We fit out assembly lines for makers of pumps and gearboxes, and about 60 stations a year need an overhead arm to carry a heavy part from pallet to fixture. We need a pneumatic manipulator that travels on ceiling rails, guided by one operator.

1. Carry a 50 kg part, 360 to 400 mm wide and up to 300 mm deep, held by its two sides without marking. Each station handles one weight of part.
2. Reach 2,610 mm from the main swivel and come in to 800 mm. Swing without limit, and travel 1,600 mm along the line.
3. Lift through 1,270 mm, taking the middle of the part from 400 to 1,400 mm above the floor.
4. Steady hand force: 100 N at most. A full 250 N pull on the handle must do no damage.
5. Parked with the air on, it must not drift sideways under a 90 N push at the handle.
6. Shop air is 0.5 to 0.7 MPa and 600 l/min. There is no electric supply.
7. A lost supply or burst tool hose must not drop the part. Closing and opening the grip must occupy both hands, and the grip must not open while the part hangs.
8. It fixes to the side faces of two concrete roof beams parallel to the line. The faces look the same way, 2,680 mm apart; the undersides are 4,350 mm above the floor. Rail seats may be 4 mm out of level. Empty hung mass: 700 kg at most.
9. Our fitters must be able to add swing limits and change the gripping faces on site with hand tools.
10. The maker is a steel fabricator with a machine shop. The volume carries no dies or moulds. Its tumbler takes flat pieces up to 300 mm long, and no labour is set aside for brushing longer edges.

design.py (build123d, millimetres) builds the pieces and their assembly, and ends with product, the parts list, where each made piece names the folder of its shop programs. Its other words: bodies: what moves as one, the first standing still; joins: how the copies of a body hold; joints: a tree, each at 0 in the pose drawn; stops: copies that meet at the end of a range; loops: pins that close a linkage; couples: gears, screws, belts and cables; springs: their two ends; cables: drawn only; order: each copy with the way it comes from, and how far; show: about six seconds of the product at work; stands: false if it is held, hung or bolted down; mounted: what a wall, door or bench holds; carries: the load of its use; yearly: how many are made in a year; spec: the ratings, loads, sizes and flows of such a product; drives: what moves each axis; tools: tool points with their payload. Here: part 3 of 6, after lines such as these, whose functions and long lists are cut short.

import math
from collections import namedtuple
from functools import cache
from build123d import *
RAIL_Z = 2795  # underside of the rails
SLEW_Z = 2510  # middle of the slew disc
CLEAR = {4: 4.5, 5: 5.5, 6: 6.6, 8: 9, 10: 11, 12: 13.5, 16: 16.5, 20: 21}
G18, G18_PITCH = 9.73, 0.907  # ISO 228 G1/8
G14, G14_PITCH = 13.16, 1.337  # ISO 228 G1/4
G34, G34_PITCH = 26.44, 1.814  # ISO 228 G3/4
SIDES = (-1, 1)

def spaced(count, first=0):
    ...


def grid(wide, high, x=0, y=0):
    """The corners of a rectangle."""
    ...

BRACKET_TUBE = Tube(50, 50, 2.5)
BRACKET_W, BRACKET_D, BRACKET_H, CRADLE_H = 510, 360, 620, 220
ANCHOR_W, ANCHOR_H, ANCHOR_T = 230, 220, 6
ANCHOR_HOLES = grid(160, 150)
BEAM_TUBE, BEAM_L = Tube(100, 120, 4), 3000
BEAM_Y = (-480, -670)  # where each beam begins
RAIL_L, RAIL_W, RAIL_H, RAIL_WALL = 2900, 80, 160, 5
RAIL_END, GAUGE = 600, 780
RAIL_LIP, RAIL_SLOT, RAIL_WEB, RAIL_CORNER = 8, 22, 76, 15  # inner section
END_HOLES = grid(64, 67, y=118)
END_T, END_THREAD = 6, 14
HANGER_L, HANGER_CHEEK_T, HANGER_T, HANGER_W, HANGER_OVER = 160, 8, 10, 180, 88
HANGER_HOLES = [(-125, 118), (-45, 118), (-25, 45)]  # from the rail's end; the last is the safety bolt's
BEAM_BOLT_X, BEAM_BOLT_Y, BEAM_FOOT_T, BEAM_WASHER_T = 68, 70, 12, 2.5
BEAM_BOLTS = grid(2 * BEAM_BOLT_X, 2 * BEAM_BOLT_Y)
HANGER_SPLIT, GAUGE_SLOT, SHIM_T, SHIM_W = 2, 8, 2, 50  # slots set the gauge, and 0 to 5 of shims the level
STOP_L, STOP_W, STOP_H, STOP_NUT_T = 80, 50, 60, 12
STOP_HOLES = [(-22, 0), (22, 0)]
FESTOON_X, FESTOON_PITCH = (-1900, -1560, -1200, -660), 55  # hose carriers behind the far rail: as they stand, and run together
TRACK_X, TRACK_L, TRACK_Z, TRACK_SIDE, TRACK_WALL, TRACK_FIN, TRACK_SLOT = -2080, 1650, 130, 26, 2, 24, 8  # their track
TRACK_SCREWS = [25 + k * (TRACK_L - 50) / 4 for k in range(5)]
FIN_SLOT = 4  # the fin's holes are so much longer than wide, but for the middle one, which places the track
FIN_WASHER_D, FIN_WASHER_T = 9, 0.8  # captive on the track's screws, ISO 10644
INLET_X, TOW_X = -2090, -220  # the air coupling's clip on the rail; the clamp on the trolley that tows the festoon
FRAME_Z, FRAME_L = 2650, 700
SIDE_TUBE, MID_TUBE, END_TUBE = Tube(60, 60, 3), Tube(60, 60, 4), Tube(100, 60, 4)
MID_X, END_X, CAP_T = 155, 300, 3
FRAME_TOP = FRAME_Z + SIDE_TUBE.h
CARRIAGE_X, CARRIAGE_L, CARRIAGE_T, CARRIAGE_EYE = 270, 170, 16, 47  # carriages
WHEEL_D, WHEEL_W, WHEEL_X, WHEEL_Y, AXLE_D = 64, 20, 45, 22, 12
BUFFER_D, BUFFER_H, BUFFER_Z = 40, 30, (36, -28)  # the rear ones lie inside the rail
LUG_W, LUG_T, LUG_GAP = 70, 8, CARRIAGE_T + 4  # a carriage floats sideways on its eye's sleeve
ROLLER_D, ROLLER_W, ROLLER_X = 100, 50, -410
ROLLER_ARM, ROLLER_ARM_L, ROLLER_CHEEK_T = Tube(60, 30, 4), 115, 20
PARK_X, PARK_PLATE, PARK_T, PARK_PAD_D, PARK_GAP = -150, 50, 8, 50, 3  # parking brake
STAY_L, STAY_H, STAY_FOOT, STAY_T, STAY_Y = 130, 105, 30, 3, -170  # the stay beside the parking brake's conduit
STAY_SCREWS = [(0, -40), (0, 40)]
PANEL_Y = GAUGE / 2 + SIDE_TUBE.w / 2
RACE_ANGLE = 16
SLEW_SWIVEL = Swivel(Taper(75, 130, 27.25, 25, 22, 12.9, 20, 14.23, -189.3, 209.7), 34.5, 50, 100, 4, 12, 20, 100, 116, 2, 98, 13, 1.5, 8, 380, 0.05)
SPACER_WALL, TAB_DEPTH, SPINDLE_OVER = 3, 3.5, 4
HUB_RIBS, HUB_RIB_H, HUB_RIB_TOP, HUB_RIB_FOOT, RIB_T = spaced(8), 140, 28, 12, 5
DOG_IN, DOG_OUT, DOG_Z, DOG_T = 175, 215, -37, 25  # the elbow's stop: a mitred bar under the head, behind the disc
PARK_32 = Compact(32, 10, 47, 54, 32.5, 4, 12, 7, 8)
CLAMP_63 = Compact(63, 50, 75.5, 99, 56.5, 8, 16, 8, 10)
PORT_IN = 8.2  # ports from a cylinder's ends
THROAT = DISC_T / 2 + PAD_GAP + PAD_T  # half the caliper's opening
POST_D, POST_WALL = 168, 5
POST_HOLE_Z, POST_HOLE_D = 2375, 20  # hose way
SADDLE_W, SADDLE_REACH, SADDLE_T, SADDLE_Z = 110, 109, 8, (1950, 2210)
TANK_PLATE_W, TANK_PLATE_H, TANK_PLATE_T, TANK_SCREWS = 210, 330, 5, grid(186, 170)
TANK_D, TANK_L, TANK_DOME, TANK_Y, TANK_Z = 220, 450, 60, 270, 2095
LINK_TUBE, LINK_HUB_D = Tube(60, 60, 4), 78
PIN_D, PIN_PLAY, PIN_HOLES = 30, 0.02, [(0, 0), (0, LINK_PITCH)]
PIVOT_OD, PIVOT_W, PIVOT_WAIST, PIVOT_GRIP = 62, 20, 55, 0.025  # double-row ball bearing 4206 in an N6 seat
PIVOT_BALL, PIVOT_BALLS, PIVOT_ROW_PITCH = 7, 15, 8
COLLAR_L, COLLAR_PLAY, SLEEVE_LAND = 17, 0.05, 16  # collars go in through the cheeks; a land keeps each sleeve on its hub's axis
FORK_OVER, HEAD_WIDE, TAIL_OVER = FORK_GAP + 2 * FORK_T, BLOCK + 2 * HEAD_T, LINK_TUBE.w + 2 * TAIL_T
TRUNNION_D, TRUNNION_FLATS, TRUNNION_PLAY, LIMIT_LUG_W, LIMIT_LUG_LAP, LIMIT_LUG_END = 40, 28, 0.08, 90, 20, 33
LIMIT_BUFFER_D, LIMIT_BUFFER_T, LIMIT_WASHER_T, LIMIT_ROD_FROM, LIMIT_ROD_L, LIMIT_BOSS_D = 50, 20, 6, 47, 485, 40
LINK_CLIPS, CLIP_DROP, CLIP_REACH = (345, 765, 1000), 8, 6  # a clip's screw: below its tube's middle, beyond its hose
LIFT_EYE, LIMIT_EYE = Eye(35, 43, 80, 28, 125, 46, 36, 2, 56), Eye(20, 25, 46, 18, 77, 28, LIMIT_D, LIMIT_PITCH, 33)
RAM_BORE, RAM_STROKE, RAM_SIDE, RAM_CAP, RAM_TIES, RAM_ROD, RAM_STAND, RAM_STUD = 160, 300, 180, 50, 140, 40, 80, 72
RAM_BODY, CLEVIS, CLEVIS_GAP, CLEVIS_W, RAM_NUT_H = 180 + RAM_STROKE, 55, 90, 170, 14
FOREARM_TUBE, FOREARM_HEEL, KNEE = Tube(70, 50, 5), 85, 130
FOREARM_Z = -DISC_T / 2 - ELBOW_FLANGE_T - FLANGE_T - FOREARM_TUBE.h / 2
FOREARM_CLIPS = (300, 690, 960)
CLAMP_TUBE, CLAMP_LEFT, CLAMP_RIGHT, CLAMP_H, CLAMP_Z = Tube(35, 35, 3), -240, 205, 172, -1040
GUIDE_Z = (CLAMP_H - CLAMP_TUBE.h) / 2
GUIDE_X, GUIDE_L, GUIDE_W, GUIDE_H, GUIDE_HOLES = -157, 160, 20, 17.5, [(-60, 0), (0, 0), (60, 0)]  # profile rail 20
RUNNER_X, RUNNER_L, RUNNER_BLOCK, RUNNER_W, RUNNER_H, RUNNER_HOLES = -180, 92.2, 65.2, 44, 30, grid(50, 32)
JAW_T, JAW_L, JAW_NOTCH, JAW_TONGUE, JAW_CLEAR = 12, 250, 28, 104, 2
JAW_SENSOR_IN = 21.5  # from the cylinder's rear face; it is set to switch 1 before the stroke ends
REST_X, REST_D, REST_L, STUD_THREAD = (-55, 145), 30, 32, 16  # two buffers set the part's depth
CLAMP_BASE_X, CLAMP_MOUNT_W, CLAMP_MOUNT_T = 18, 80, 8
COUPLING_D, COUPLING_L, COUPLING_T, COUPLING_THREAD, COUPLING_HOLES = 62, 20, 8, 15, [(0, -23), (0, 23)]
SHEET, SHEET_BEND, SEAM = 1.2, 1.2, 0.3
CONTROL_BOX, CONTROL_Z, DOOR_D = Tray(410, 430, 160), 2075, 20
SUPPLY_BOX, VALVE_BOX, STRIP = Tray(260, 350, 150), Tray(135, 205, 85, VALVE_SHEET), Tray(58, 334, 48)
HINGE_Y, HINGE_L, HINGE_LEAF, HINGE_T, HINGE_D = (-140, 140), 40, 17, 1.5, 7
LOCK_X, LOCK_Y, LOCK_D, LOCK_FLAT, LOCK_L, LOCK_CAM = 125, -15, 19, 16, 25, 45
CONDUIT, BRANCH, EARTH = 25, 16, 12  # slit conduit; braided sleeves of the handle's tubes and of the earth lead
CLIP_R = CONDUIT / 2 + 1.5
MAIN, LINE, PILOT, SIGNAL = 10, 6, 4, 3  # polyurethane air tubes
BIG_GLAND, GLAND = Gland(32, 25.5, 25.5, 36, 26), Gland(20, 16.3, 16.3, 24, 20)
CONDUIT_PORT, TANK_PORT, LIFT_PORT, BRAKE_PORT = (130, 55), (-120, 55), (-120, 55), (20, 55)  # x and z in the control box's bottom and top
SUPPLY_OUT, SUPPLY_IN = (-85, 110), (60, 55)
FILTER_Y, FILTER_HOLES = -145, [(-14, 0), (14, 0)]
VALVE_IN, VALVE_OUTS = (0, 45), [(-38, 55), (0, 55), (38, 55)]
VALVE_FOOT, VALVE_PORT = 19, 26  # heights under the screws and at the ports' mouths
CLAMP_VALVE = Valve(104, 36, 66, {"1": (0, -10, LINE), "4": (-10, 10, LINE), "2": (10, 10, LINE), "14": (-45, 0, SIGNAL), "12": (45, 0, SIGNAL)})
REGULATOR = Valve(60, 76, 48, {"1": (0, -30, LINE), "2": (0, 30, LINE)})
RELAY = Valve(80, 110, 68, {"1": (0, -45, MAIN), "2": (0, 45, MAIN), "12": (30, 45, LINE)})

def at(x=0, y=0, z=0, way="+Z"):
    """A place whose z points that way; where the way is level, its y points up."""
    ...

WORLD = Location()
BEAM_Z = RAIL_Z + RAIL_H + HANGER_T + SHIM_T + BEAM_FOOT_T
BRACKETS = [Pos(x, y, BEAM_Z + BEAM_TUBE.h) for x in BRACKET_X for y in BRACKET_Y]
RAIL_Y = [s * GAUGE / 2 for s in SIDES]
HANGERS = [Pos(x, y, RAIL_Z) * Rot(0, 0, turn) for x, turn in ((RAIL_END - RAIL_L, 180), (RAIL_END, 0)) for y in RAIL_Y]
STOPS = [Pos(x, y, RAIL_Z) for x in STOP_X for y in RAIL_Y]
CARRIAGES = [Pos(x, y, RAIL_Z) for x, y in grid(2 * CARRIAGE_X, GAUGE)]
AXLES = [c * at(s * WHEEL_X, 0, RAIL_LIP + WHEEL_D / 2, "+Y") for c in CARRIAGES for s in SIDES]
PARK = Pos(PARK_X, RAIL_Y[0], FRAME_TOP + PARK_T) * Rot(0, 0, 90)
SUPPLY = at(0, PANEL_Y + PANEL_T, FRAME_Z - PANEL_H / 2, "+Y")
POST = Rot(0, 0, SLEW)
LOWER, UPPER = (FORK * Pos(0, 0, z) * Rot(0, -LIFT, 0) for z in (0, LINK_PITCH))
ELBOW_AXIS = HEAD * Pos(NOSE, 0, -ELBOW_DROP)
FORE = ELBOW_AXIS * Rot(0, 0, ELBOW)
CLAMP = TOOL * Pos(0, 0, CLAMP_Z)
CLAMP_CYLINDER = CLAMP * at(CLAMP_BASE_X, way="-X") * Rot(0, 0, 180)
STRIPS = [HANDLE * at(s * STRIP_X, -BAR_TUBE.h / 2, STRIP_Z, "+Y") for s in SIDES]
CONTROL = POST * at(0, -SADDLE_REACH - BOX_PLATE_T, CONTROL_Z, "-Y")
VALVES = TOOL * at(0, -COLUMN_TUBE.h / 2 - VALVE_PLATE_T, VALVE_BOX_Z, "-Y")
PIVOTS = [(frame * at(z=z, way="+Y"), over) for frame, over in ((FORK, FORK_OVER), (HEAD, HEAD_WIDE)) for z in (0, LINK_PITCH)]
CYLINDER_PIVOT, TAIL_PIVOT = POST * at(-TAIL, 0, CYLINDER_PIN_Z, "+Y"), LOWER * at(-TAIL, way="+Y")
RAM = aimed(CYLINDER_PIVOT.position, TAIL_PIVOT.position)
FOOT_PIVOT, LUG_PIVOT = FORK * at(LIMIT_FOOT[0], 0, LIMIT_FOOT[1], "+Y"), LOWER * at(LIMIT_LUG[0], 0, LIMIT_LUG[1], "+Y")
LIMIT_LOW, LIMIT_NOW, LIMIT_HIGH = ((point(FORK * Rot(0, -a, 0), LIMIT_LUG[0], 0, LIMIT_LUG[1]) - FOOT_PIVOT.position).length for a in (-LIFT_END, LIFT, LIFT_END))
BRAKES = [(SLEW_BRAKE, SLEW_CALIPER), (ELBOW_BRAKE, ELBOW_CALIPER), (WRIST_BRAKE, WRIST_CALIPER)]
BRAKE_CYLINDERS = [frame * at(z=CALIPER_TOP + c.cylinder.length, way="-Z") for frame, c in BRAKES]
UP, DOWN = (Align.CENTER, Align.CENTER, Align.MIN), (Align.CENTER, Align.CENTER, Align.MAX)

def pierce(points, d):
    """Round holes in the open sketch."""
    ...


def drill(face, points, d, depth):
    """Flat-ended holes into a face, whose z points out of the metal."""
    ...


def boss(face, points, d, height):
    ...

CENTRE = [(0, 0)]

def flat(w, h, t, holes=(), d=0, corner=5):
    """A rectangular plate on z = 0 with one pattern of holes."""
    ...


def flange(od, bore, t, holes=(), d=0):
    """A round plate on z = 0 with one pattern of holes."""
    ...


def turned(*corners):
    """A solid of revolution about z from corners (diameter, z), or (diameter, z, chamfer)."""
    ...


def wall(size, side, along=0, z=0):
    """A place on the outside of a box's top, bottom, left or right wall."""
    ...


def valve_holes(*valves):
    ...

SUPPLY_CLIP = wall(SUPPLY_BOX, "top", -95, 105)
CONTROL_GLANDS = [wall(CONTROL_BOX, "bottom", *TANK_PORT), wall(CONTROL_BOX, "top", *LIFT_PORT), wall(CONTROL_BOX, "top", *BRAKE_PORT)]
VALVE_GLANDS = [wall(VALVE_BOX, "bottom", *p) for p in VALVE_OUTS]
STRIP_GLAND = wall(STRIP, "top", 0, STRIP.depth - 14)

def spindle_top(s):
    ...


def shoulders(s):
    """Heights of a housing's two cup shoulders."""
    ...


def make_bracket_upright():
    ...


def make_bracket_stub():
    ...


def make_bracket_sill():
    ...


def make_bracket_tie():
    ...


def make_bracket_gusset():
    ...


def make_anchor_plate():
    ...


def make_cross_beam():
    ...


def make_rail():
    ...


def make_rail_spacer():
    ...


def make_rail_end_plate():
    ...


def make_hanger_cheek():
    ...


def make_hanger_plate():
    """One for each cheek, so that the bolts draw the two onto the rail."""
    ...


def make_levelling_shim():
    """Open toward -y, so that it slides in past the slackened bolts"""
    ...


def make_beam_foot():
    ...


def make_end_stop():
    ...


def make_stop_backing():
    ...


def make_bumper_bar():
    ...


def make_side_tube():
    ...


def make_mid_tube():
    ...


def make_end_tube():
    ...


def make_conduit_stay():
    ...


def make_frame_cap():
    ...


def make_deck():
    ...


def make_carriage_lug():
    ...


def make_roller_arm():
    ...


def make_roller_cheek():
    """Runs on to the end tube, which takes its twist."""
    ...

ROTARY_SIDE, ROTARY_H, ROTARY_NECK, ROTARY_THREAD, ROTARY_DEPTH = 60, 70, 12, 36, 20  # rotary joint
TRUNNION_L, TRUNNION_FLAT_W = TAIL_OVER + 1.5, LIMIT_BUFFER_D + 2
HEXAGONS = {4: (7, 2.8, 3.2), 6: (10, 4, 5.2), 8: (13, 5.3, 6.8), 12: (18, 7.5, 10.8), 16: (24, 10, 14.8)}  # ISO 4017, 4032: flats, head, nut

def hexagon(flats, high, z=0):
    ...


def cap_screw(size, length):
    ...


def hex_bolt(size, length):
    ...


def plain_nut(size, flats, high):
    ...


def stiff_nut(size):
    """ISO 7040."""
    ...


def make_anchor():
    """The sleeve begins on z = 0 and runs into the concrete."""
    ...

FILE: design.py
def cup(b):
    """A taper roller bearing's outer ring, its back on z = 0."""
    race = [2 * (0.04 + (z - b.apex) * math.tan(math.radians(RACE_ANGLE))) for z in (0, b.cup)]
    return turned((race[0], 0), (b.od, 0, 1), (b.od, b.cup), (race[1], b.cup))


def cone(b):
    """Inner ring, rollers and cage; its back is at the bearing's full width."""
    half = math.radians(RACE_ANGLE - b.lean)
    slope, long = math.tan(math.radians(b.lean) - half), 0.68 * b.b
    low, high = b.t - 0.87 * b.b, b.t - 0.19 * b.b
    d_low, d_high = (2 * ((z - b.apex) * slope + 0.05) for z in (low, high))
    cage, flare, band = (b.bore + b.od) / 2 + 0.4 * b.roller, 0.82 * b.b * math.tan(math.radians(b.lean)), 0.24 * b.roller
    foot, top = (low + high) / 2 - 0.41 * b.b, (low + high) / 2 + 0.41 * b.b
    with BuildPart() as inner:
        add(turned((cage - flare - band, foot), (cage - flare, foot), (cage + flare, top), (cage + flare - band, top)))
        with Locations(*[Rot(0, 0, a) * Pos(0, 0, b.apex) * Rot(0, b.lean, 0) * Pos(0, 0, b.s) for a in spaced(b.count)]):
            Cone((b.s - long / 2) * math.tan(half), (b.s + long / 2) * math.tan(half), long)
        add(turned((b.bore, b.t - b.b), (d_low + band, b.t - b.b), (d_low + band, low), (d_low, low), (d_high, high),
                   (d_high + 0.7 * b.roller, high), (d_high + 0.7 * b.roller, b.t), (b.bore, b.t, 1)))
    return inner.part


def lip_seal(s):
    """DIN 3760 A, its air side on z = 0."""
    room, w = s.bearing.od - s.journal, s.seal_w
    case = [(0.93, 0), (1, 0.1), (1, 0.9), (0.93, 1), (0.76, 1), (0.72, 0.95), (0.72, 0.28)]
    lip = [(0.3, 0.28), (0.25, 0.42), (0.3, 0.56), (0.4, 0.62), (0.36, 0.88), (0.3, 0.95), (0.23, 0.95), (0, 0.72), (0.205, 0.28), (0.22, 0)]
    return turned(*[(s.journal + a * room, b * w) for a, b in case], *[(s.journal + 2 * a * w, b * w) for a, b in lip])


def locknut(s):
    """DIN 981 KM."""
    with BuildPart() as nut:
        add(turned((s.bearing.bore, 0), (s.nut_d, 0, 2), (s.nut_d, s.nut_h, 0.5), (s.bearing.bore, s.nut_h)))
        with PolarLocations(s.nut_d / 2, 4):
            Box(5, s.tab, s.nut_h, align=UP, mode=Mode.SUBTRACT)
    return nut.part


def tab_washer(s):
    """DIN 5406 MB, one tab bent up into the nut's slot."""
    with BuildPart() as washer:
        with BuildSketch():
            Circle(s.nut_d / 2 - 2.5)
            with PolarLocations(s.nut_d / 2 - 1, 13):
                Rectangle(6, s.tab - 0.4)
            pierce(CENTRE, s.bearing.bore + 0.2)
            with Locations((s.bearing.bore / 2 - TAB_DEPTH + s.tab / 2, 0)):
                Circle(s.tab / 2 - 0.15)
        extrude(amount=s.washer_t)
        with Locations((s.nut_d / 2 - 1.5, 0, 0)):
            Box(s.washer_t, s.tab - 0.4, 0.7 * s.nut_h, align=UP)
    return washer.part


BALL_CIRCLE = (PIN_D + PIVOT_OD) / 2
INNER_LAND, OUTER_LAND = (BALL_CIRCLE + s * 0.6 * PIVOT_BALL for s in SIDES)
BALL_ROWS = [(0, 0, (PIVOT_W + s * PIVOT_ROW_PITCH) / 2) for s in SIDES]


def make_pivot_bearing_outer():
    """Outer ring and both seals."""
    half = [(OUTER_LAND, 2), (INNER_LAND + 0.1, 2), (INNER_LAND + 0.1, 0.5), (OUTER_LAND + 2, 0.5), (OUTER_LAND + 2, 0), (PIVOT_OD, 0, 0.5)]
    with BuildPart() as outer:
        add(turned(*half, *[(d, PIVOT_W - z, *lead) for d, z, *lead in reversed(half)]))
        with Locations(*BALL_ROWS):
            Torus(BALL_CIRCLE / 2, PIVOT_BALL / 2 + 0.05, mode=Mode.SUBTRACT)
    return outer.part


def make_pivot_bearing_inner():
    """Inner ring and balls."""
    with BuildPart() as inner:
        add(flange(INNER_LAND, PIN_D, PIVOT_W))
        with Locations(*BALL_ROWS):
            Torus(BALL_CIRCLE / 2, PIVOT_BALL / 2 - 0.3, mode=Mode.SUBTRACT)
            with PolarLocations(BALL_CIRCLE / 2, PIVOT_BALLS, 180 / PIVOT_BALLS):
                Sphere(PIVOT_BALL / 2)
    return inner.part


BUFFER_SEATS = [at(s * CARRIAGE_L / 2, 0, z, way) for s, z, way in zip(SIDES, BUFFER_Z, ("-X", "+X"))]


def make_carriage():
    """The origin lies on the rail's underside."""
    axle = RAIL_LIP + WHEEL_D / 2
    with BuildPart() as frame:
        with BuildSketch(Plane.XZ):
            with Locations((0, 10)):
                RectangleRounded(CARRIAGE_L, 104, 4)
            with Locations((0, -CARRIAGE_EYE)):
                Circle(22)
            pierce([(s * WHEEL_X, axle) for s in SIDES], AXLE_D + 0.1)
        extrude(amount=CARRIAGE_T / 2, both=True)
        boss(at(z=0.5), [(s * (CARRIAGE_L / 2 - 13), 0) for s in SIDES], RAIL_SLOT - 0.4, RAIL_LIP - 1)  # guide rollers in the slot
        for s in SIDES:  # rollers against uplift, under the lips
            with Locations(at(s * (CARRIAGE_L / 2 - 22), 0, -13.2, "+Y")):
                Cylinder(6, 2 * WHEEL_Y)
                with Locations((0, 0, -WHEEL_Y), (0, 0, WHEEL_Y)):
                    Cylinder(13, WHEEL_W)
        with Locations(at(z=-CARRIAGE_EYE, way="+Y")):  # the eye's sleeve
            Cylinder(13, LUG_GAP)
            Cylinder(8.1, LUG_GAP, mode=Mode.SUBTRACT)
        for seat in BUFFER_SEATS:
            drill(seat, CENTRE, 8, STUD_THREAD)
    return frame.part


def make_carriage_wheels():
    out, inside = WHEEL_Y + WHEEL_W / 2, WHEEL_Y - WHEEL_W / 2
    return turned((0, -out), (WHEEL_D, -out, 2), (WHEEL_D, -inside, 1), (20, -inside), (20, -CARRIAGE_T / 2 - 0.1), (AXLE_D, -CARRIAGE_T / 2 - 0.1),
                  (AXLE_D, CARRIAGE_T / 2 + 0.1), (20, CARRIAGE_T / 2 + 0.1), (20, inside), (WHEEL_D, inside, 1), (WHEEL_D, out, 2), (0, out))


def make_counter_roller():
    rim = (SIDE_TUBE.w - ROLLER_W) / 2
    far = SIDE_TUBE.w - rim
    return turned((20.1, 0.2), (36, 0.2), (36, rim + 6), (76, rim + 6), (78, rim), (ROLLER_D, rim, 3), (ROLLER_D, far, 3), (78, far), (76, far - 6), (36, far - 6),
                  (36, SIDE_TUBE.w - 0.2), (20.1, SIDE_TUBE.w - 0.2))


def stud_buffer(d, high, stud):
    return turned((0, -12), (stud, -12, 0.5), (stud, 0), (d, 0), (d, high, 2), (0, high))


def compact_body(c, tapped=False, grooved_caps=False):
    """The rear face is on z = 0, the ports face +x."""
    cap = 2 * PORT_IN
    with BuildPart() as body:
        for z, side, high in ((0, c.side, cap), (cap, c.side - 0.6, c.length - 2 * cap), (c.length - cap, c.side, cap)):
            with BuildSketch(Plane.XY.offset(z)):
                if c.round:
                    Circle(side / 2)
                else:
                    RectangleRounded(side, side, 0.1 * c.side)
                if (z == cap or grooved_caps) and not c.round:
                    with PolarLocations(c.side / 2, 3, 90, 270):
                        Rectangle(9, 5.2, mode=Mode.SUBTRACT)  # sensor grooves
            extrude(amount=high)
        drill(at(z=c.length), grid(c.holes, c.holes), {32: 5.1, 40: 5.1, 63: 6.8, 80: 8.5}[c.bore], c.length)
        if tapped:
            drill(at(way="-Z"), grid(c.holes, c.holes), c.screw, 2 * c.screw)
        drill(at(c.side / 2, way="+X"), [(0, PORT_IN), (0, c.length - PORT_IN)], G18, 7.5)
        drill(at(z=c.length), CENTRE, c.rod + 0.1, cap)
        drill(at(z=c.length - cap), CENTRE, c.bore, c.length - 2 * cap)
    return body.part


def compact_rod(c):
    """Piston and rod, drawn in."""
    cap, top = 2 * PORT_IN, c.length + c.stand
    crown = c.length - cap - c.stroke
    with BuildPart() as rod:
        add(turned((0, cap), (c.bore - 0.1, cap), (c.bore - 0.1, crown), (c.rod, crown), (c.rod, top, 0.5), (c.thread, top), (c.thread, top - 15), (0, top - 15)))
        with Locations(*[(s * (c.rod - 1.2), 0, top) for s in SIDES]):
            Box(c.rod, c.rod, c.stand - 1, align=DOWN, mode=Mode.SUBTRACT)  # spanner flats
    return rod.part


def ports(place, c):
    """The rear and the front port of a compact cylinder."""
    return [place * at(c.side / 2, 0, z, "+X") for z in (PORT_IN, c.length - PORT_IN)]


def make_lift_cylinder():
    """The origin is the rear clevis' pin; the rod leaves along +z, the ports face -y."""
    front = CLEVIS + RAM_BODY
    with BuildPart() as body:
        with BuildSketch(Plane.XZ.offset(CLEVIS_GAP / 2), Plane.XZ.offset(-CLEVIS_W / 2)):
            Circle(PIN_D)
            Rectangle(2 * PIN_D, CLEVIS, align=(Align.CENTER, Align.MIN))
            pierce(CENTRE, PIN_D)
        extrude(amount=(CLEVIS_W - CLEVIS_GAP) / 2)
        for z, high in ((CLEVIS - 20, RAM_CAP + 20), (front - RAM_CAP, RAM_CAP)):
            with BuildSketch(Plane.XY.offset(z)):
                RectangleRounded(RAM_SIDE, RAM_SIDE, 18)
            extrude(amount=high)
        boss(at(z=CLEVIS), CENTRE, RAM_BORE + 10, RAM_BODY)
        boss(at(z=CLEVIS), grid(RAM_TIES, RAM_TIES), 16, RAM_BODY)
        boss(at(z=front), CENTRE, 65, 50)
        drill(at(z=front), grid(RAM_TIES, RAM_TIES), 16, 24)
        drill(at(z=front - RAM_CAP), CENTRE, RAM_BORE, RAM_BODY - 2 * RAM_CAP)
        drill(at(z=front + 50), CENTRE, RAM_ROD + 0.1, RAM_CAP + 50)
        for z, way in ((CLEVIS + RAM_CAP / 2, "-Z"), (front - RAM_CAP / 2, "+Z")):
            drill(at(0, -RAM_SIDE / 2, z, "-Y"), CENTRE, G34, 40)
            drill(at(0, 30 - RAM_SIDE / 2, z, way), CENTRE, 16, RAM_CAP / 2)
    return body.part


def make_lift_rod():
    back, shoulder = CLEVIS + RAM_CAP, CLEVIS + RAM_BODY + RAM_STAND
    crown = CLEVIS + RAM_BODY - RAM_CAP - RAM_STROKE
    return turned((0, back), (RAM_BORE - 0.1, back), (RAM_BORE - 0.1, crown), (RAM_ROD, crown), (RAM_ROD, shoulder), (LIFT_EYE.thread, shoulder),
                  (LIFT_EYE.thread, shoulder + RAM_STUD, 1.5), (0, shoulder + RAM_STUD))


def ball_d(e):
    return math.hypot(e.wide, e.bore + 5)


def rod_eye(e):
    """The bore runs along y, the shank points to -z."""
    with BuildPart() as eye:
        with Locations(at(way="+Y")):
            Cylinder(e.head / 2, e.thick)
        with Locations((0, 0, -e.head / 4)):
            Box(0.8 * e.shank, e.thick, e.head / 3, align=DOWN)
        boss(at(z=-e.reach), CENTRE, e.shank, e.reach - e.head / 2 - 1)
        add(hexagon(e.shank + 2, 0.15 * e.reach, -e.reach))
        drill(at(z=-e.reach, way="-Z"), CENTRE, e.thread, e.deep)
        Sphere(ball_d(e) / 2 + 0.04, rotation=(90, 0, 0), mode=Mode.SUBTRACT)
    return eye.part


def eye_ball(e):
    with BuildPart() as ball:
        Sphere(ball_d(e) / 2)
        Box(2 * e.head, 2 * e.head, e.wide, mode=Mode.INTERSECT)
        Cylinder(e.bore / 2, e.wide, mode=Mode.SUBTRACT)
    return ball.part


FITTING_H, FITTING_REACH = 14, 21


def make_air_elbow():
    """Push-in elbow G1/8; the tube comes from +x."""
    with BuildPart() as elbow:
        add(turned((0, -6), (G18, -6, 0.5), (G18, 0), (12.8, 0), (12.8, FITTING_H + 6.4, 2), (0, FITTING_H + 6.4)))
        add(hexagon(13, 5))
        boss(at(z=FITTING_H, way="+X"), CENTRE, 11.8, FITTING_REACH)
        drill(at(FITTING_REACH, 0, FITTING_H, "+X"), CENTRE, 6.1, FITTING_REACH + 3)
        drill(at(z=-6, way="-Z"), CENTRE, 4.2, FITTING_H + 6)
    return elbow.part


BANJO_PILOT_H = 26


def make_holding_valve():
    """Banjo G1/8 with a piloted non-return valve; both tubes come from +x."""
    top = BANJO_PILOT_H + 6
    with BuildPart() as valve:
        add(turned((0, -6), (G18, -6, 0.5), (G18, 0), (15, 0), (15, top, 1), (6, top), (6, top + 2), (0, top + 2)))
        add(hexagon(14, 5))
        for z, d in ((FITTING_H, LINE), (BANJO_PILOT_H, SIGNAL)):
            boss(at(z=z, way="+X"), CENTRE, d + 5, FITTING_REACH)
            drill(at(FITTING_REACH, 0, z, "+X"), CENTRE, d + 0.1, FITTING_REACH + 3)
        drill(at(z=-6, way="-Z"), CENTRE, 4.2, FITTING_H + 6)
    return valve.part


PROXIMITY_L, PROXIMITY_PORTS = 26, [(-5, 0), (5, 0)]
JAW_SENSOR_FACE, LIFT_SENSOR_FACE = at(0, 12, 5.5, "+Y"), at(0, -27, -PROXIMITY_L / 2, "-Z")


def make_jaw_sensor():
    with BuildPart() as valve:  # clamps in the cylinder's groove
        Box(PROXIMITY_L, 24, 11, align=UP)
        Box(PROXIMITY_L, 5.2, 4, align=DOWN)
        drill(JAW_SENSOR_FACE, PROXIMITY_PORTS, SIGNAL + 0.1, 10)
    return valve.part


def make_lift_sensor():
    with BuildPart() as valve:  # clamps on a tie rod, which lies along z
        with BuildSketch():
            with Locations((0, -15)):
                RectangleRounded(22, 38, 2)
            with Locations((0, 8)):
                SlotCenterToCenter(16, 16, rotation=90, mode=Mode.SUBTRACT)
        extrude(amount=PROXIMITY_L / 2, both=True)
        drill(LIFT_SENSOR_FACE, PROXIMITY_PORTS, PILOT + 0.1, 12)
    return valve.part


def silencer(thread, flats, high):
    with BuildPart() as part:
        add(turned((0, -0.6 * thread), (thread, -0.6 * thread, 0.5), (thread, 0), (flats - 1, 0), (flats - 3, high), (0, high)))
        add(hexagon(flats, high / 2))
    return part.part


BLOCKING_REACH, BLOCKING_PORTS = 32, {"feed": (14, MAIN), "gauge": (31, PILOT), "pilot": (45, PILOT)}

def make_blocking_valve():
    """Banjo with a piloted stop valve and a throttle; the gauge port lies on the cylinder's side. The tubes come from -y."""
    with BuildPart() as valve:
        add(turned((0, -15), (G34, -15, 1), (G34, 0), (36, 0), (36, 55, 2), (0, 55)))
        add(hexagon(27, 8, 55))
        for z, d in BLOCKING_PORTS.values():
            boss(at(z=z, way="-Y"), CENTRE, d + 9, BLOCKING_REACH)
            drill(at(0, -BLOCKING_REACH, z, "-Y"), CENTRE, d + 0.1, BLOCKING_REACH)
        drill(at(z=-15, way="-Z"), CENTRE, 14, 50)
    return valve.part


ROTARY_PORTS, ROTARY_SOCKETS = ((50, MAIN), (30, LINE)), (6.5, -9.5)  # the two passages: height and tube in the body, y of the fitting under the shaft
ROTARY_SHAFT, ROTARY_STUB, ROTARY_FITTING = 38, 15, 18


def make_rotary_joint_body():
    with BuildPart() as body:
        with BuildSketch(Plane.XY.offset(ROTARY_NECK)):
            RectangleRounded(ROTARY_SIDE, ROTARY_SIDE, 5)
            pierce(CENTRE, ROTARY_SHAFT + 0.1)
        extrude(amount=ROTARY_H)
        for (z, d), place in zip(ROTARY_PORTS, (at(0, ROTARY_SIDE / 2, way="+Y"), at(-ROTARY_SIDE / 2, way="-X"))):
            drill(place, [(0, ROTARY_NECK + z)], d + 0.1, ROTARY_SIDE / 2)
    return body.part


def make_rotary_joint_shaft():
    top = ROTARY_NECK + ROTARY_H + 0.1
    with BuildPart() as shaft:
        add(turned((0, -ROTARY_STUB), (ROTARY_THREAD, -ROTARY_STUB, 1), (ROTARY_THREAD, 0), (ROTARY_SHAFT, 0), (ROTARY_SHAFT, top), (44, top), (44, top + 3), (0, top + 3)))
        add(plain_nut(ROTARY_SHAFT, 46, ROTARY_NECK - 0.1))
        for y, (_, d) in zip(ROTARY_SOCKETS, ROTARY_PORTS):
            boss(at(0, y, -ROTARY_STUB, "-Z"), CENTRE, 1.5 * d + 3, ROTARY_FITTING)
            drill(at(0, y, -ROTARY_STUB - ROTARY_FITTING, "-Z"), CENTRE, d + 0.1, ROTARY_FITTING)
    return shaft.part


TANK_PORT_H, TANK_PORT_REACH = 22, 28
TANK_TOP = TANK_L / 2 + TANK_PORT_H + 13


def make_air_tank():
    """With its two feet toward -y, an elbow at each end and a drain cock below."""
    r, straight, foot = TANK_D / 2, TANK_L / 2 - TANK_DOME, SADDLE_REACH + TANK_PLATE_T - TANK_Y
    with BuildPart() as tank:
        for _, z in TANK_SCREWS[:2]:
            with Locations((0, foot, z)):
                Box(TANK_PLATE_W, 10, 30, align=(Align.CENTER, Align.MIN, Align.CENTER))
                with Locations((-50, 0, 0), (50, 0, 0)):
                    Box(5, -foot / 2, 30, align=(Align.CENTER, Align.MIN, Align.CENTER))
        drill(at(y=foot, way="-Y"), TANK_SCREWS, 8, 10)
        for s, way, out in ((1, "+Z", "-Y"), (-1, "-Z", "-X")):
            boss(at(z=s * (TANK_L / 2 - 5), way=way), CENTRE, 30, TANK_TOP - TANK_L / 2 + 5)
            mouth = at(z=s * (TANK_L / 2 + TANK_PORT_H), way=out)
            boss(mouth, CENTRE, 19, TANK_PORT_REACH)
            drill(mouth * Pos(0, 0, TANK_PORT_REACH), CENTRE, 10.1, TANK_PORT_REACH)
        boss(at(z=-TANK_L / 2 - TANK_PORT_H - 10, way="-Z"), CENTRE, 14, 22)
        for inset, mode in ((0, Mode.ADD), (3, Mode.SUBTRACT)):
            with BuildSketch(Plane.XZ):
                Rectangle(2 * (r - inset), 2 * straight)
                with Locations((0, straight), (0, -straight)):
                    Ellipse(r - inset, TANK_DOME - inset)
                split(bisect_by=Plane.YZ)
            revolve(axis=Axis.Z, mode=mode)
        Cylinder(6, TANK_L + 2 * TANK_PORT_H + 12, mode=Mode.SUBTRACT)
        drill(at(z=TANK_TOP), CENTRE, G14, 8)
    return tank.part


def make_safety_valve():
    with BuildPart() as valve:
        add(turned((0, -7), (G14, -7, 0.7), (G14, 0), (15, 0), (15, 38, 2), (4, 38), (4, 44), (10, 44), (10, 48), (0, 48)))
        add(hexagon(17, 8))
    return valve.part


def make_grommet():
    neck = -POST_WALL - 1
    return turned((12, 2), (28, 2, 1), (28, 0), (POST_HOLE_D, 0), (POST_HOLE_D, neck), (POST_HOLE_D + 2, neck), (POST_HOLE_D - 1, neck - 3), (12, neck - 3))


FILTER_OUT, FILTER_DROP, FILTER_SIDE = 80, 58, 66


def make_filter_regulator():
    """Its bracket lies on z = 0; air runs along +z, the bowl hangs toward -y, the gauge faces -x."""
    middle = Pos(0, -FILTER_DROP, FILTER_OUT)
    with BuildPart() as unit:
        with Locations((0, -6, 0)):
            Box(60, 38, 3, align=UP)
        drill(at(z=3), FILTER_HOLES, CLEAR[6], 3)
        with Locations((0, FILTER_SIDE / 2 - FILTER_DROP + 1.5, 0)):
            Box(60, 3, FILTER_OUT + 30, align=UP)
        with Locations(middle):
            Box(FILTER_SIDE, FILTER_SIDE, FILTER_SIDE)
            Cylinder(11, FILTER_SIDE + 36)
        with Locations(middle * at(way="+Y")):
            add(turned((0, -150), (12, -150), (12, -135), (50, -135, 14), (50, -40), (58, -40), (58, 0), (52, 0), (52, 48), (42, 55), (42, 95, 5), (0, 95)))
        with Locations(middle * at(way="-X")):
            add(turned((0, 0), (14, 0), (14, 42), (44, 42, 3), (44, 66), (39, 66), (39, 64), (0, 64)))
        with Locations(middle):
            Cylinder(MAIN / 2 + 0.05, FILTER_SIDE + 36, mode=Mode.SUBTRACT)
    return unit.part


SHUT_OFF_PORT, SHUT_OFF_H = FILTER_DROP - FILTER_Y - SUPPLY_BOX.h / 2, 60
SHUT_OFF_STEM = [(d, SHUT_OFF_H + z) for d, z in ((16, 0), (16, 15), (22, 15), (22, 20), (0, 20))]


def make_shut_off_valve():
    """Bulkhead valve; its inlet runs through the thread, its outlet faces -x."""
    with BuildPart() as valve:
        add(turned((10.1, -12), (GLAND.thread, -12, 1), (GLAND.thread, 0), (50, 0, 2), (50, SHUT_OFF_H), *SHUT_OFF_STEM, (0, SHUT_OFF_PORT + 8), (10.1, SHUT_OFF_PORT + 8)))
        boss(at(-15, 0, SHUT_OFF_PORT, "-X"), CENTRE, 22, 22)
        drill(at(-37, 0, SHUT_OFF_PORT, "-X"), CENTRE, MAIN + 0.1, 37)
    return valve.part


def make_shut_off_knob():
    return turned(*SHUT_OFF_STEM, (0, SHUT_OFF_H + 95), (52, SHUT_OFF_H + 95, 8), (52, SHUT_OFF_H))


def valve_block(v, tower=()):
    """A valve on two screws, with push-in ports on top; tower: the corners of a bonnet."""
    with BuildPart() as valve:
        with BuildSketch():
            RectangleRounded(v.length, v.width, 3)
            pierce(valve_holes((v, (0, 0))), CLEAR[4])
        extrude(amount=VALVE_FOOT)
        for x, y, tube in v.ports.values():
            boss(at(x, y, VALVE_FOOT), CENTRE, tube + 4, VALVE_PORT - VALVE_FOOT)
            drill(at(x, y, VALVE_PORT), CENTRE, tube + 0.1, 14)
        if tower:
            add(turned((0, VALVE_FOOT), *tower, (0, tower[-1][1])))
    return valve.part


def make_balance_regulator():
    return valve_block(REGULATOR, tower=((38, VALVE_FOOT), (38, 55), (24, 65), (24, 78), (32, 78), (32, 98, 3)))


def make_relay():
    return valve_block(RELAY, tower=((56, VALVE_FOOT), (56, 60, 8), (20, 60), (20, 100, 2)))


def make_clamp_valve():
    return valve_block(CLAMP_VALVE, tower=((8, VALVE_FOOT), (8, 24), (4, 24), (4, 27), (7, 27), (7, 32, 1)))  # the inlet throttle's lock nut and needle


def sensing_valve(v):
    return valve_block(v, tower=((14, VALVE_FOOT), (14, 30), (8, 30), (8, 36, 1)))


TRACK_MIDDLE = (TRACK_SIDE / 2, -(TRACK_FIN + TRACK_SIDE) / 2)
CARRIED, TWIN_BORES, TWIN_H = {EARTH: -52, MAIN: -66}, {EARTH: 11, MAIN: -11}, 17  # where the earth lead and the hose lie: under the track, and in a twin clamp


def make_festoon_track():
    """Runs along z; its fin lies on x = 0, and both ends are closed by stops."""
    inside = TRACK_SIDE - 2 * TRACK_WALL
    with BuildPart() as track:
        with BuildSketch():
            Rectangle(TRACK_WALL, TRACK_FIN, align=(Align.MIN, Align.CENTER))
            with Locations(TRACK_MIDDLE):
                Rectangle(TRACK_SIDE, TRACK_SIDE)
        extrude(amount=TRACK_L)
        with BuildSketch(Plane.XY.offset(5)):
            with Locations(TRACK_MIDDLE):
                Rectangle(inside, inside)
                Rectangle(TRACK_SLOT, TRACK_SIDE, align=(Align.CENTER, Align.MAX))
        extrude(amount=TRACK_L - 10, mode=Mode.SUBTRACT)
        with BuildSketch(Plane.YZ):
            with Locations((0, TRACK_L / 2)):
                Circle(CLEAR[4] / 2)
            with Locations(*[(0, z) for z in TRACK_SCREWS if z != TRACK_L / 2]):
                SlotCenterToCenter(FIN_SLOT, CLEAR[4], rotation=90)
        extrude(amount=TRACK_WALL, mode=Mode.SUBTRACT)
    return track.part


def make_track_screw():
    """Its washer bridges the fin's slot."""
    with BuildPart() as screw:
        Cylinder(FIN_WASHER_D / 2, FIN_WASHER_T, align=UP)
        with Locations((0, 0, FIN_WASHER_T)):
            add(cap_screw(4, 10))
    return screw.part


def make_hose_carrier():
    x, y = TRACK_MIDDLE
    wheel = TRACK_SIDE - 2 * TRACK_WALL - 0.2
    with BuildPart() as carrier:
        with Locations((x, y, 0)):
            Box(TRACK_SLOT - 2, TRACK_SIDE, 30, align=(Align.CENTER, Align.MAX, Align.CENTER))
            with Locations(*[at(z=s * 12, way="+X") for s in SIDES]):
                Cylinder(wheel / 2, wheel)
        with BuildSketch():
            with Locations((x, sum(CARRIED.values()) / 2)):
                RectangleRounded(20, 34, 4)
        extrude(amount=15, both=True)
        for d, height in CARRIED.items():
            drill(at(z=15), [(x, height)], d, 30)
    return carrier.part


def make_twin_clamp():
    """Its screw is at the origin; hose and lead run along x."""
    with BuildPart() as clamp:
        add(flat(16, 42, TWIN_H, CENTRE, CLEAR[4], corner=2))
        for d, y in TWIN_BORES.items():
            drill(at(8, y, TWIN_H / 2, "+X"), CENTRE, d, 16)
    return clamp.part


def make_air_coupling():
    """The shop's air main plugs in at -z."""
    return turned((8, -40), (22, -40, 1), (22, -36), (28, -36, 1), (28, -8), (CONDUIT + 0.2, -8), (CONDUIT + 0.2, 14, 1), (18, 14), (18, 28, 1), (MAIN + 0.1, 28), (MAIN + 0.1, 10), (8, 10))


def gland(g):
    with BuildPart() as fitting:
        add(turned((g.bore, -9), (g.thread, -9, 0.7), (g.thread, 0), (g.flats - 1, 0), (g.flats - 1, g.high, 2), (g.mouth, g.high)))
        add(plain_nut(g.thread, g.flats, 7))
    return fitting.part


def make_hose_clip():
    """Its screw is at the origin; the hose runs along x, on the +y side."""
    r = CLIP_R
    with BuildPart() as clip:
        with BuildSketch(Plane.YZ):
            with Locations((-7, 0)):
                Rectangle(7 + r + CLIP_REACH, 2, align=Align.MIN)
            with Locations((r + CLIP_REACH, r)):
                Circle(r)
                Circle(CONDUIT / 2 + 0.1, mode=Mode.SUBTRACT)
        extrude(amount=7.5, both=True)
        drill(at(z=2), CENTRE, CLEAR[4], 2)
    return clip.part


BUTTON_BACK, BUTTON_PORT = 19, 4.5


def button(*front):
    """A 22 mm head on z = 0 with its valve behind; the ports face back."""
    with BuildPart() as unit:
        add(turned((0, -BUTTON_BACK), (20, -BUTTON_BACK, 1), (20, -10), (22, -10), (22, 0), (29, 0), *front, (0, front[-1][1])))
        drill(at(z=-BUTTON_BACK, way="-Z"), [(s * BUTTON_PORT, 0) for s in SIDES], SIGNAL + 0.1, 8)
    return unit.part


@cache
def flush_button():
    return button((29, 10, 1), (24, 10), (24, 8), (23, 8), (23, 11, 1))


def mushroom(d):
    return button((29, 10, 1), (20, 10), (20, 17), (d, 17), (d, 24), (0.7 * d, 28))


def make_indicator():
    return button((29, 5, 1), (23, 5), (21, 10), (14, 13))


def guide_section(play):
    w, n, h = GUIDE_W / 2 + play, 7.3 + play, GUIDE_H
    half = [(w, -play), (w, 0.45 * h), (n, 0.58 * h), (n, 0.68 * h), (w, 0.8 * h), (w, h + play)]
    return half + [(-x, y) for x, y in reversed(half)]


GUIDE_SINK = 8.5


def make_jaw_guide():
    with BuildPart() as rail:
        with BuildSketch(Plane.YZ):
            Polygon(*guide_section(0), align=None)
        extrude(amount=GUIDE_L / 2, both=True)
        with Locations(*[(x, y, GUIDE_H) for x, y in GUIDE_HOLES]):
            CounterBoreHole(3, 4.75, GUIDE_SINK)
    return rail.part


def make_jaw_runner():
    with BuildPart() as runner:
        with Locations((0, 0, 4.6)):
            Box(RUNNER_BLOCK, RUNNER_W, RUNNER_H - 4.6, align=UP)
            Box(RUNNER_L, RUNNER_W - 1.5, RUNNER_H - 6, align=UP)
        with BuildSketch(Plane.YZ):
            Polygon(*guide_section(0.05), align=None)
        extrude(amount=RUNNER_L / 2, both=True, mode=Mode.SUBTRACT)
        drill(at(z=RUNNER_H), RUNNER_HOLES, 5, 7.5)
    return runner.part


def make_floating_joint():
    with BuildPart() as joint:
        add(turned((0, 0), (COUPLING_D, 0, 1), (COUPLING_D, COUPLING_T, 1), (32, COUPLING_T), (32, COUPLING_L, 4), (10, COUPLING_L), (10, COUPLING_L + 13, 0.6), (0, COUPLING_L + 13)))
        drill(at(z=COUPLING_T), COUPLING_HOLES, CLEAR[6], COUPLING_T)
    return joint.part


def hinge_leaf(side):
    """The pin runs along y; side -1 is the box's leaf, with the outer knuckles and the pin."""
    third = HINGE_L / 3
    with BuildPart() as leaf:
        with BuildSketch(Plane.XZ):
            Circle(HINGE_D / 2)
            with Locations(((HINGE_D - HINGE_T) / 2, side * HINGE_LEAF / 2)):
                Rectangle(HINGE_T, HINGE_LEAF)
        extrude(amount=HINGE_L / 2, both=True)
        with Locations(*[(0, y, 0) for y in ((0,) if side < 0 else (-third, third))]):
            Box(2 * HINGE_D, third + 0.2, HINGE_D + 1, mode=Mode.SUBTRACT)
        with Locations(at(way="+Y")):
            Cylinder(1.5 if side < 0 else 1.55, HINGE_L, mode=Mode.ADD if side < 0 else Mode.SUBTRACT)
    return leaf.part


def make_lock_barrel():
    with BuildPart() as barrel:
        Cylinder(LOCK_D / 2, LOCK_L, align=DOWN)
        Box(LOCK_D, LOCK_FLAT, 2 * LOCK_L, mode=Mode.INTERSECT)
        with BuildSketch():
            RectangleRounded(28, 66, 8)
        extrude(amount=3)
        Cylinder(6.55, 3 * LOCK_L, mode=Mode.SUBTRACT)
    return barrel.part


PLUG_END, CAM_T = -LOCK_L - 0.2, 2


def make_lock_cam():
    with BuildPart() as cam:
        with BuildSketch(Plane.XY.offset(PLUG_END)):
            with Locations((LOCK_CAM, 0)):
                RectangleRounded(LOCK_CAM + 8, 16, 4, align=(Align.MAX, Align.CENTER))
            Rectangle(8.05, 8.05, mode=Mode.SUBTRACT)
        extrude(amount=-CAM_T)
    return cam.part


def make_lock_plug():
    with BuildPart() as plug:
        add(turned((0, PLUG_END), (13, PLUG_END), (13, 3.1), (17, 3.1), (17, 5), (0, 5)))
        with Locations((0, 0, PLUG_END)):
            Box(8, 8, CAM_T - 0.2, align=DOWN)
        drill(at(z=PLUG_END - CAM_T, way="-Z"), CENTRE, 6, 12)
        with BuildSketch(Plane.XY.offset(5)):
            RectangleRounded(8, 36, 3)
        extrude(amount=8)
    return plug.part


# ================================================================ places of repeated parts
def pattern(face, points, z=0):
    return [face * Pos(x, y, z) for x, y in points]


def ends(place, over):
    """Both ends of something that lies along a place's z, each facing outward."""
    return [place * at(z=-over / 2, way="-Z"), place * at(z=over / 2)]


def cheeks(frame, gap, t, x=0, z=0):
    """Two upright plates with that gap between them, the one at -y first."""
    return [frame * at(x, y, z, "-Y") for y in (-gap / 2, gap / 2 + t)]


def halves(frame, z, t):
    """A level plate and its twin, turned over about x."""
    return [frame * at(z=z), frame * at(z=z + t, way="-Z")]


def webs(frame, angles, radius, z, hanging=False):
    return [frame * Rot(0, 0, a) * Pos(radius, 0, z) * Rot(-90 if hanging else 90, 0, 0) * Pos(0, 0, -RIB_T / 2) for a in angles]


def bearing_pair(frame, s):
    low, high = shoulders(s)
    return [frame * at(z=low, way="-Z"), frame * at(z=high)]


def behind(places, t=SHEET):
    """The places of the nuts inside a box's wall."""
    return [p * at(z=-t, way="-Z") for p in places]


def buttons(side, heights):
    return [STRIPS[side] * at(y=y, way="-Z") for y in heights]


def in_box(box, *valves, t=SHEET):
    return pattern(box, [place for _, place in valves], t)


def placed(piece, places):
    return [place * piece for place in places]


BRACKET_POST_X, BRACKET_HALF = (BRACKET_W - BRACKET_TUBE.w) / 2, BRACKET_TUBE.w / 2
ANCHOR_PLATES = [b * at(s * BRACKET_POST_X, BRACKET_TUBE.w + ANCHOR_T, BRACKET_H - ANCHOR_H / 2, "-Y") for b in BRACKETS for s in SIDES]
FRAME_MID = FRAME_Z + SIDE_TUBE.h / 2
PINS = [*PIVOTS, (CYLINDER_PIVOT, FORK_OVER), (TAIL_PIVOT, TAIL_OVER), (LUG_PIVOT, TRUNNION_L), (FOOT_PIVOT, FORK_OVER)]
PIN_ENDS = [e for place, over in PINS for e in ends(place, over)]
DOG = ELBOW_AXIS * Pos(0, 0, DOG_Z + DOG_T / 2)
PIVOT_BEARINGS = [e for place, over in PIVOTS for e in ends(place, over - 2 * (COLLAR_L + PIVOT_W))]
PADS = [frame * place for frame, _ in BRAKES for place in (at(z=-THROAT), at(z=THROAT, way="-Z"))]
CALIPER_GUIDES = [frame * Pos(c.guide_x, s * c.guide_y, 0) for frame, c in BRAKES for s in SIDES]
BRAKE_PORTS = [ports(place, c.cylinder) for place, (_, c) in zip(BRAKE_CYLINDERS, BRAKES)] + [ports(PARK, PARK_32)]
AIR_ELBOWS = [pair[0] * Rot(0, 0, turn) for pair, turn in zip(BRAKE_PORTS, (-60, 180, 180, 0))]
HOLDING_VALVES = [p * Rot(0, 0, 180) for p in ports(CLAMP_CYLINDER, CLAMP_63)]
RAM_PORTS = [RAM * at(0, -RAM_SIDE / 2, z, "-Y") for z in (CLEVIS + RAM_CAP / 2, CLEVIS + RAM_BODY - RAM_CAP / 2)]
ROTARY = Pos(0, 0, SLEW_Z + spindle_top(SLEW_SWIVEL))
TANK = POST * Pos(0, TANK_Y, TANK_Z)
SHUT_OFF = SUPPLY * wall(SUPPLY_BOX, "bottom", *SUPPLY_OUT)
BIG_GLANDS = [CONTROL * wall(CONTROL_BOX, "bottom", *CONDUIT_PORT), VALVES * wall(VALVE_BOX, "top", *VALVE_IN)]
GLANDS = [SUPPLY * wall(SUPPLY_BOX, "top", *SUPPLY_IN), *[CONTROL * g for g in CONTROL_GLANDS], *[VALVES * g for g in VALVE_GLANDS], *[s * STRIP_GLAND for s in STRIPS]]
CONDUIT_CLIPS = ([LOWER * at(x, -LINK_TUBE.w / 2, -CLIP_DROP, "-Y") for x in LINK_CLIPS]
                 + [FORE * at(x, -FOREARM_TUBE.w / 2, FOREARM_Z - CLIP_DROP, "-Y") * Rot(0, 0, 180) for x in FOREARM_CLIPS])
FLANK = Pos(0, RAIL_Y[1] + RAIL_W / 2, RAIL_Z + TRACK_Z)
TRACK, CARRIERS = FLANK * at(TRACK_X, way="+X"), [FLANK * at(x, way="+X") for x in FESTOON_X]
INLET_CLIP = FLANK * at(INLET_X, way="+Y") * Rot(0, 0, -90)
TWIN_CLAMPS = [at(TOW_X, PANEL_Y, FRAME_MID, "+Y"), SUPPLY * SUPPLY_CLIP * Rot(0, 0, 180)]
AIR_COUPLING = INLET_CLIP * at(0, CLIP_R + CLIP_REACH, CLIP_R, "+X")
STAY = at(-END_X, STAY_Y, FRAME_Z, "-Z")
JAW_SENSOR = CLAMP * Pos(CLAMP_BASE_X - JAW_SENSOR_IN, 0, CLAMP_63.side / 2)
LIFT_SENSOR = RAM * Pos(-RAM_TIES / 2, -RAM_TIES / 2, CLEVIS + 2 * RAM_CAP)
JAWS = [CLAMP * at(CLAMP_LEFT + JAW_T, way="-X") * Rot(0, 0, 180), CLAMP * at(CLAMP_RIGHT, way="+X")]
RESTS = [CLAMP * at(x, CLAMP_TUBE.w / 2, -GUIDE_Z, "+Y") for x in REST_X]
LANDING = CLAMP * at(z=-CLAMP_H / 2, way="-Z")
BEAM_SEATS = [h * at(x, y, RAIL_H, "-Z") for h in HANGERS for x, y in BEAM_BOLTS]
CLIPS = [INLET_CLIP, *CONDUIT_CLIPS]
LIMIT_STACK = 2 * LIMIT_WASHER_T + LIMIT_BUFFER_T
LOW_STOP, LOW_BUFFER = (z - TRUNNION_FLATS / 2 - LIMIT_STACK for z in (LIMIT_LOW, LIMIT_NOW))
HIGH_STOP = LIMIT_HIGH + TRUNNION_FLATS / 2
HIGH_NUT = HIGH_STOP + LIMIT_STACK
PARK_PAD_H = RAIL_Z - PARK_GAP - FRAME_TOP - PARK_T - PARK_32.length - PARK_32.stand

if __name__ == "__main__":
    assembly = Compound(children=[
        *placed(make_bracket_upright(), [b * Pos(s * BRACKET_POST_X, BRACKET_HALF, 0) for b in BRACKETS for s in SIDES]),  # Bracket upright
        *placed(make_bracket_stub(), [b * Pos(s * BRACKET_POST_X, BRACKET_D - BRACKET_HALF, 0) for b in BRACKETS for s in SIDES]),  # Bracket stub
        *placed(make_bracket_sill(), [b * at(BRACKET_HALF - BRACKET_POST_X, y, BRACKET_HALF, "+X") for b in BRACKETS for y in (BRACKET_HALF, BRACKET_D - BRACKET_HALF)]),  # Bracket sill
        *placed(make_bracket_tie(), [b * at(s * BRACKET_POST_X, BRACKET_TUBE.w, z, "+Y") for b in BRACKETS for s in SIDES for z in (BRACKET_HALF, CRADLE_H - BRACKET_HALF)]),  # Bracket tie
        *placed(make_bracket_gusset(), [w for b in BRACKETS for y in (BRACKET_HALF, BRACKET_D - BRACKET_HALF)
                                        for w in webs(b * Pos(0, y, 0), (0, 180), BRACKET_HALF - BRACKET_POST_X, BRACKET_TUBE.h)]),  # Bracket gusset
        *placed(make_anchor_plate(), ANCHOR_PLATES),  # Anchor plate
        *placed(make_anchor(), [p for plate in ANCHOR_PLATES for p in pattern(plate, ANCHOR_HOLES)]),  # Anchor
        *placed(plain_nut(12, *HEXAGONS[12][::2]), [p for plate in ANCHOR_PLATES for p in pattern(plate, ANCHOR_HOLES, ANCHOR_T)]),  # Anchor nut
        *placed(make_cross_beam(), [at(x, y, BEAM_Z + BEAM_TUBE.h / 2, "+Y") for x, y in zip((RAIL_END - RAIL_L, RAIL_END), BEAM_Y)]),  # Cross beam
        *placed(make_hanger_plate(), [p for h in HANGERS for p in reversed(halves(h, RAIL_H, HANGER_T))]),  # Hanger plate
        *placed(make_hanger_cheek(), [c for h in HANGERS for c in cheeks(h, RAIL_W, HANGER_CHEEK_T, -HANGER_L / 2, RAIL_H / 2)]),  # Hanger cheek
        *placed(make_levelling_shim(), [p for h in HANGERS for p in halves(h, RAIL_H + HANGER_T, SHIM_T)]),  # Levelling shim
        *placed(make_beam_foot(), [h * Pos(0, 0, RAIL_H + HANGER_T + SHIM_T) for h in HANGERS]),  # Beam foot
        *placed(hex_bolt(12, 30), [p * Pos(0, 0, BEAM_WASHER_T) for p in BEAM_SEATS]),  # Beam bolt
        *placed(flange(24, 13, BEAM_WASHER_T), BEAM_SEATS),  # Beam washer
        *placed(make_rail(), [at(RAIL_END - RAIL_L, y, RAIL_Z, "+X") for y in RAIL_Y]),  # Rail
        *placed(make_rail_spacer(), [h * at(x, -RAIL_W / 2, z, "+Y") for h in HANGERS for x, z in HANGER_HOLES]),  # Rail spacer
        *placed(hex_bolt(12, 120), [h * at(x, -RAIL_W / 2 - HANGER_CHEEK_T, z, "-Y") for h in HANGERS for x, z in HANGER_HOLES]),  # Rail bolt
        *placed(stiff_nut(12), [h * at(x, RAIL_W / 2 + HANGER_CHEEK_T, z, "+Y") for h in HANGERS for x, z in HANGER_HOLES]),  # Rail nut
        *placed(make_rail_end_plate(), [h * at(z=RAIL_H / 2, way="+X") for h in HANGERS]),  # Rail end plate
        *placed(cap_screw(6, 16), [p for h in HANGERS for p in pattern(h * at(END_T, way="+X"), END_HOLES)]),  # End plate screw
        *placed(make_end_stop(), [s * at(way="-Z") for s in STOPS]),  # End stop
        *placed(make_bumper_bar(), [s * Pos(0, 0, RAIL_LIP) for s in STOPS[:2]]),  # Bumper bar
        *placed(make_stop_backing(), [s * Pos(0, 0, RAIL_LIP) for s in STOPS[2:]]),  # Stop backing
        *placed(hex_bolt(12, 80), [p for s in STOPS for p in pattern(s * at(way="-Z"), STOP_HOLES, STOP_H)]),  # End stop bolt
        *placed(make_hose_clip(), CLIPS),  # Hose clip
        AIR_COUPLING * make_air_coupling(),  # Air coupling-1
        *placed(cap_screw(4, 10), [c * Pos(0, 0, 2) for c in CLIPS]),  # Clip screw
        TRACK * make_festoon_track(),  # Festoon track-1
        *placed(make_hose_carrier(), CARRIERS),  # Hose carrier
        *placed(make_track_screw(), [TRACK * at(TRACK_WALL, 0, z, "+X") for z in TRACK_SCREWS]),  # Track screw
        *placed(make_twin_clamp(), TWIN_CLAMPS),  # Twin clamp
        *placed(cap_screw(4, 25), [c * Pos(0, 0, TWIN_H) for c in TWIN_CLAMPS]),  # Twin clamp screw
        behind(TWIN_CLAMPS)[1] * stiff_nut(4),  # Clip nut-1

        *placed(make_side_tube(), [at(-FRAME_L / 2, y, FRAME_MID, "+X") for y in RAIL_Y]),  # Side tube
        *placed(make_mid_tube(), [at(s * MID_X, (SIDE_TUBE.w - GAUGE) / 2, FRAME_MID, "+Y") for s in SIDES]),  # Mid tube
        *placed(make_end_tube(), [at(s * END_X, (SIDE_TUBE.w - GAUGE) / 2, FRAME_MID, "+Y") for s in SIDES]),  # End tube
        *placed(make_frame_cap(), [e for y in RAIL_Y for e in ends(at(0, y, FRAME_MID, "+X"), FRAME_L)]),  # Frame cap
        Pos(0, 0, FRAME_TOP) * make_deck(),  # Deck-1
        STAY * make_conduit_stay(),  # Conduit stay-1
        *placed(cap_screw(4, 10), pattern(STAY, STAY_SCREWS, STAY_T)),  # Stay screw
        *placed(make_carriage_lug(), [p for c in CARRIAGES for p in cheeks(c, LUG_GAP, LUG_T, z=FRAME_TOP - RAIL_Z)]),  # Carriage lug
        *placed(make_carriage(), CARRIAGES),  # Carriage
        *placed(make_carriage_wheels(), AXLES),  # Carriage wheels
        *placed(hex_bolt(16, 60), [c * at(0, -LUG_GAP / 2 - LUG_T, -CARRIAGE_EYE, "-Y") for c in CARRIAGES]),  # Carriage bolt
        *placed(stiff_nut(16), [c * at(0, LUG_GAP / 2 + LUG_T, -CARRIAGE_EYE, "+Y") for c in CARRIAGES]),  # Carriage nut

        *placed(stud_buffer(BUFFER_D, BUFFER_H, 8), [c * BUFFER_SEATS[k // 2] for k, c in enumerate(CARRIAGES)]),  # Carriage buffer
        *placed(make_roller_arm(), [at(-FRAME_L / 2 - CAP_T, y, FRAME_Z + ROLLER_ARM.h / 2, "-X") for y in RAIL_Y]),  # Roller arm
        *placed(make_roller_cheek(), cheeks(WORLD, GAUGE - SIDE_TUBE.w - 2 * ROLLER_CHEEK_T, ROLLER_CHEEK_T, ROLLER_X, RAIL_Z - ROLLER_D / 2)),  # Roller cheek
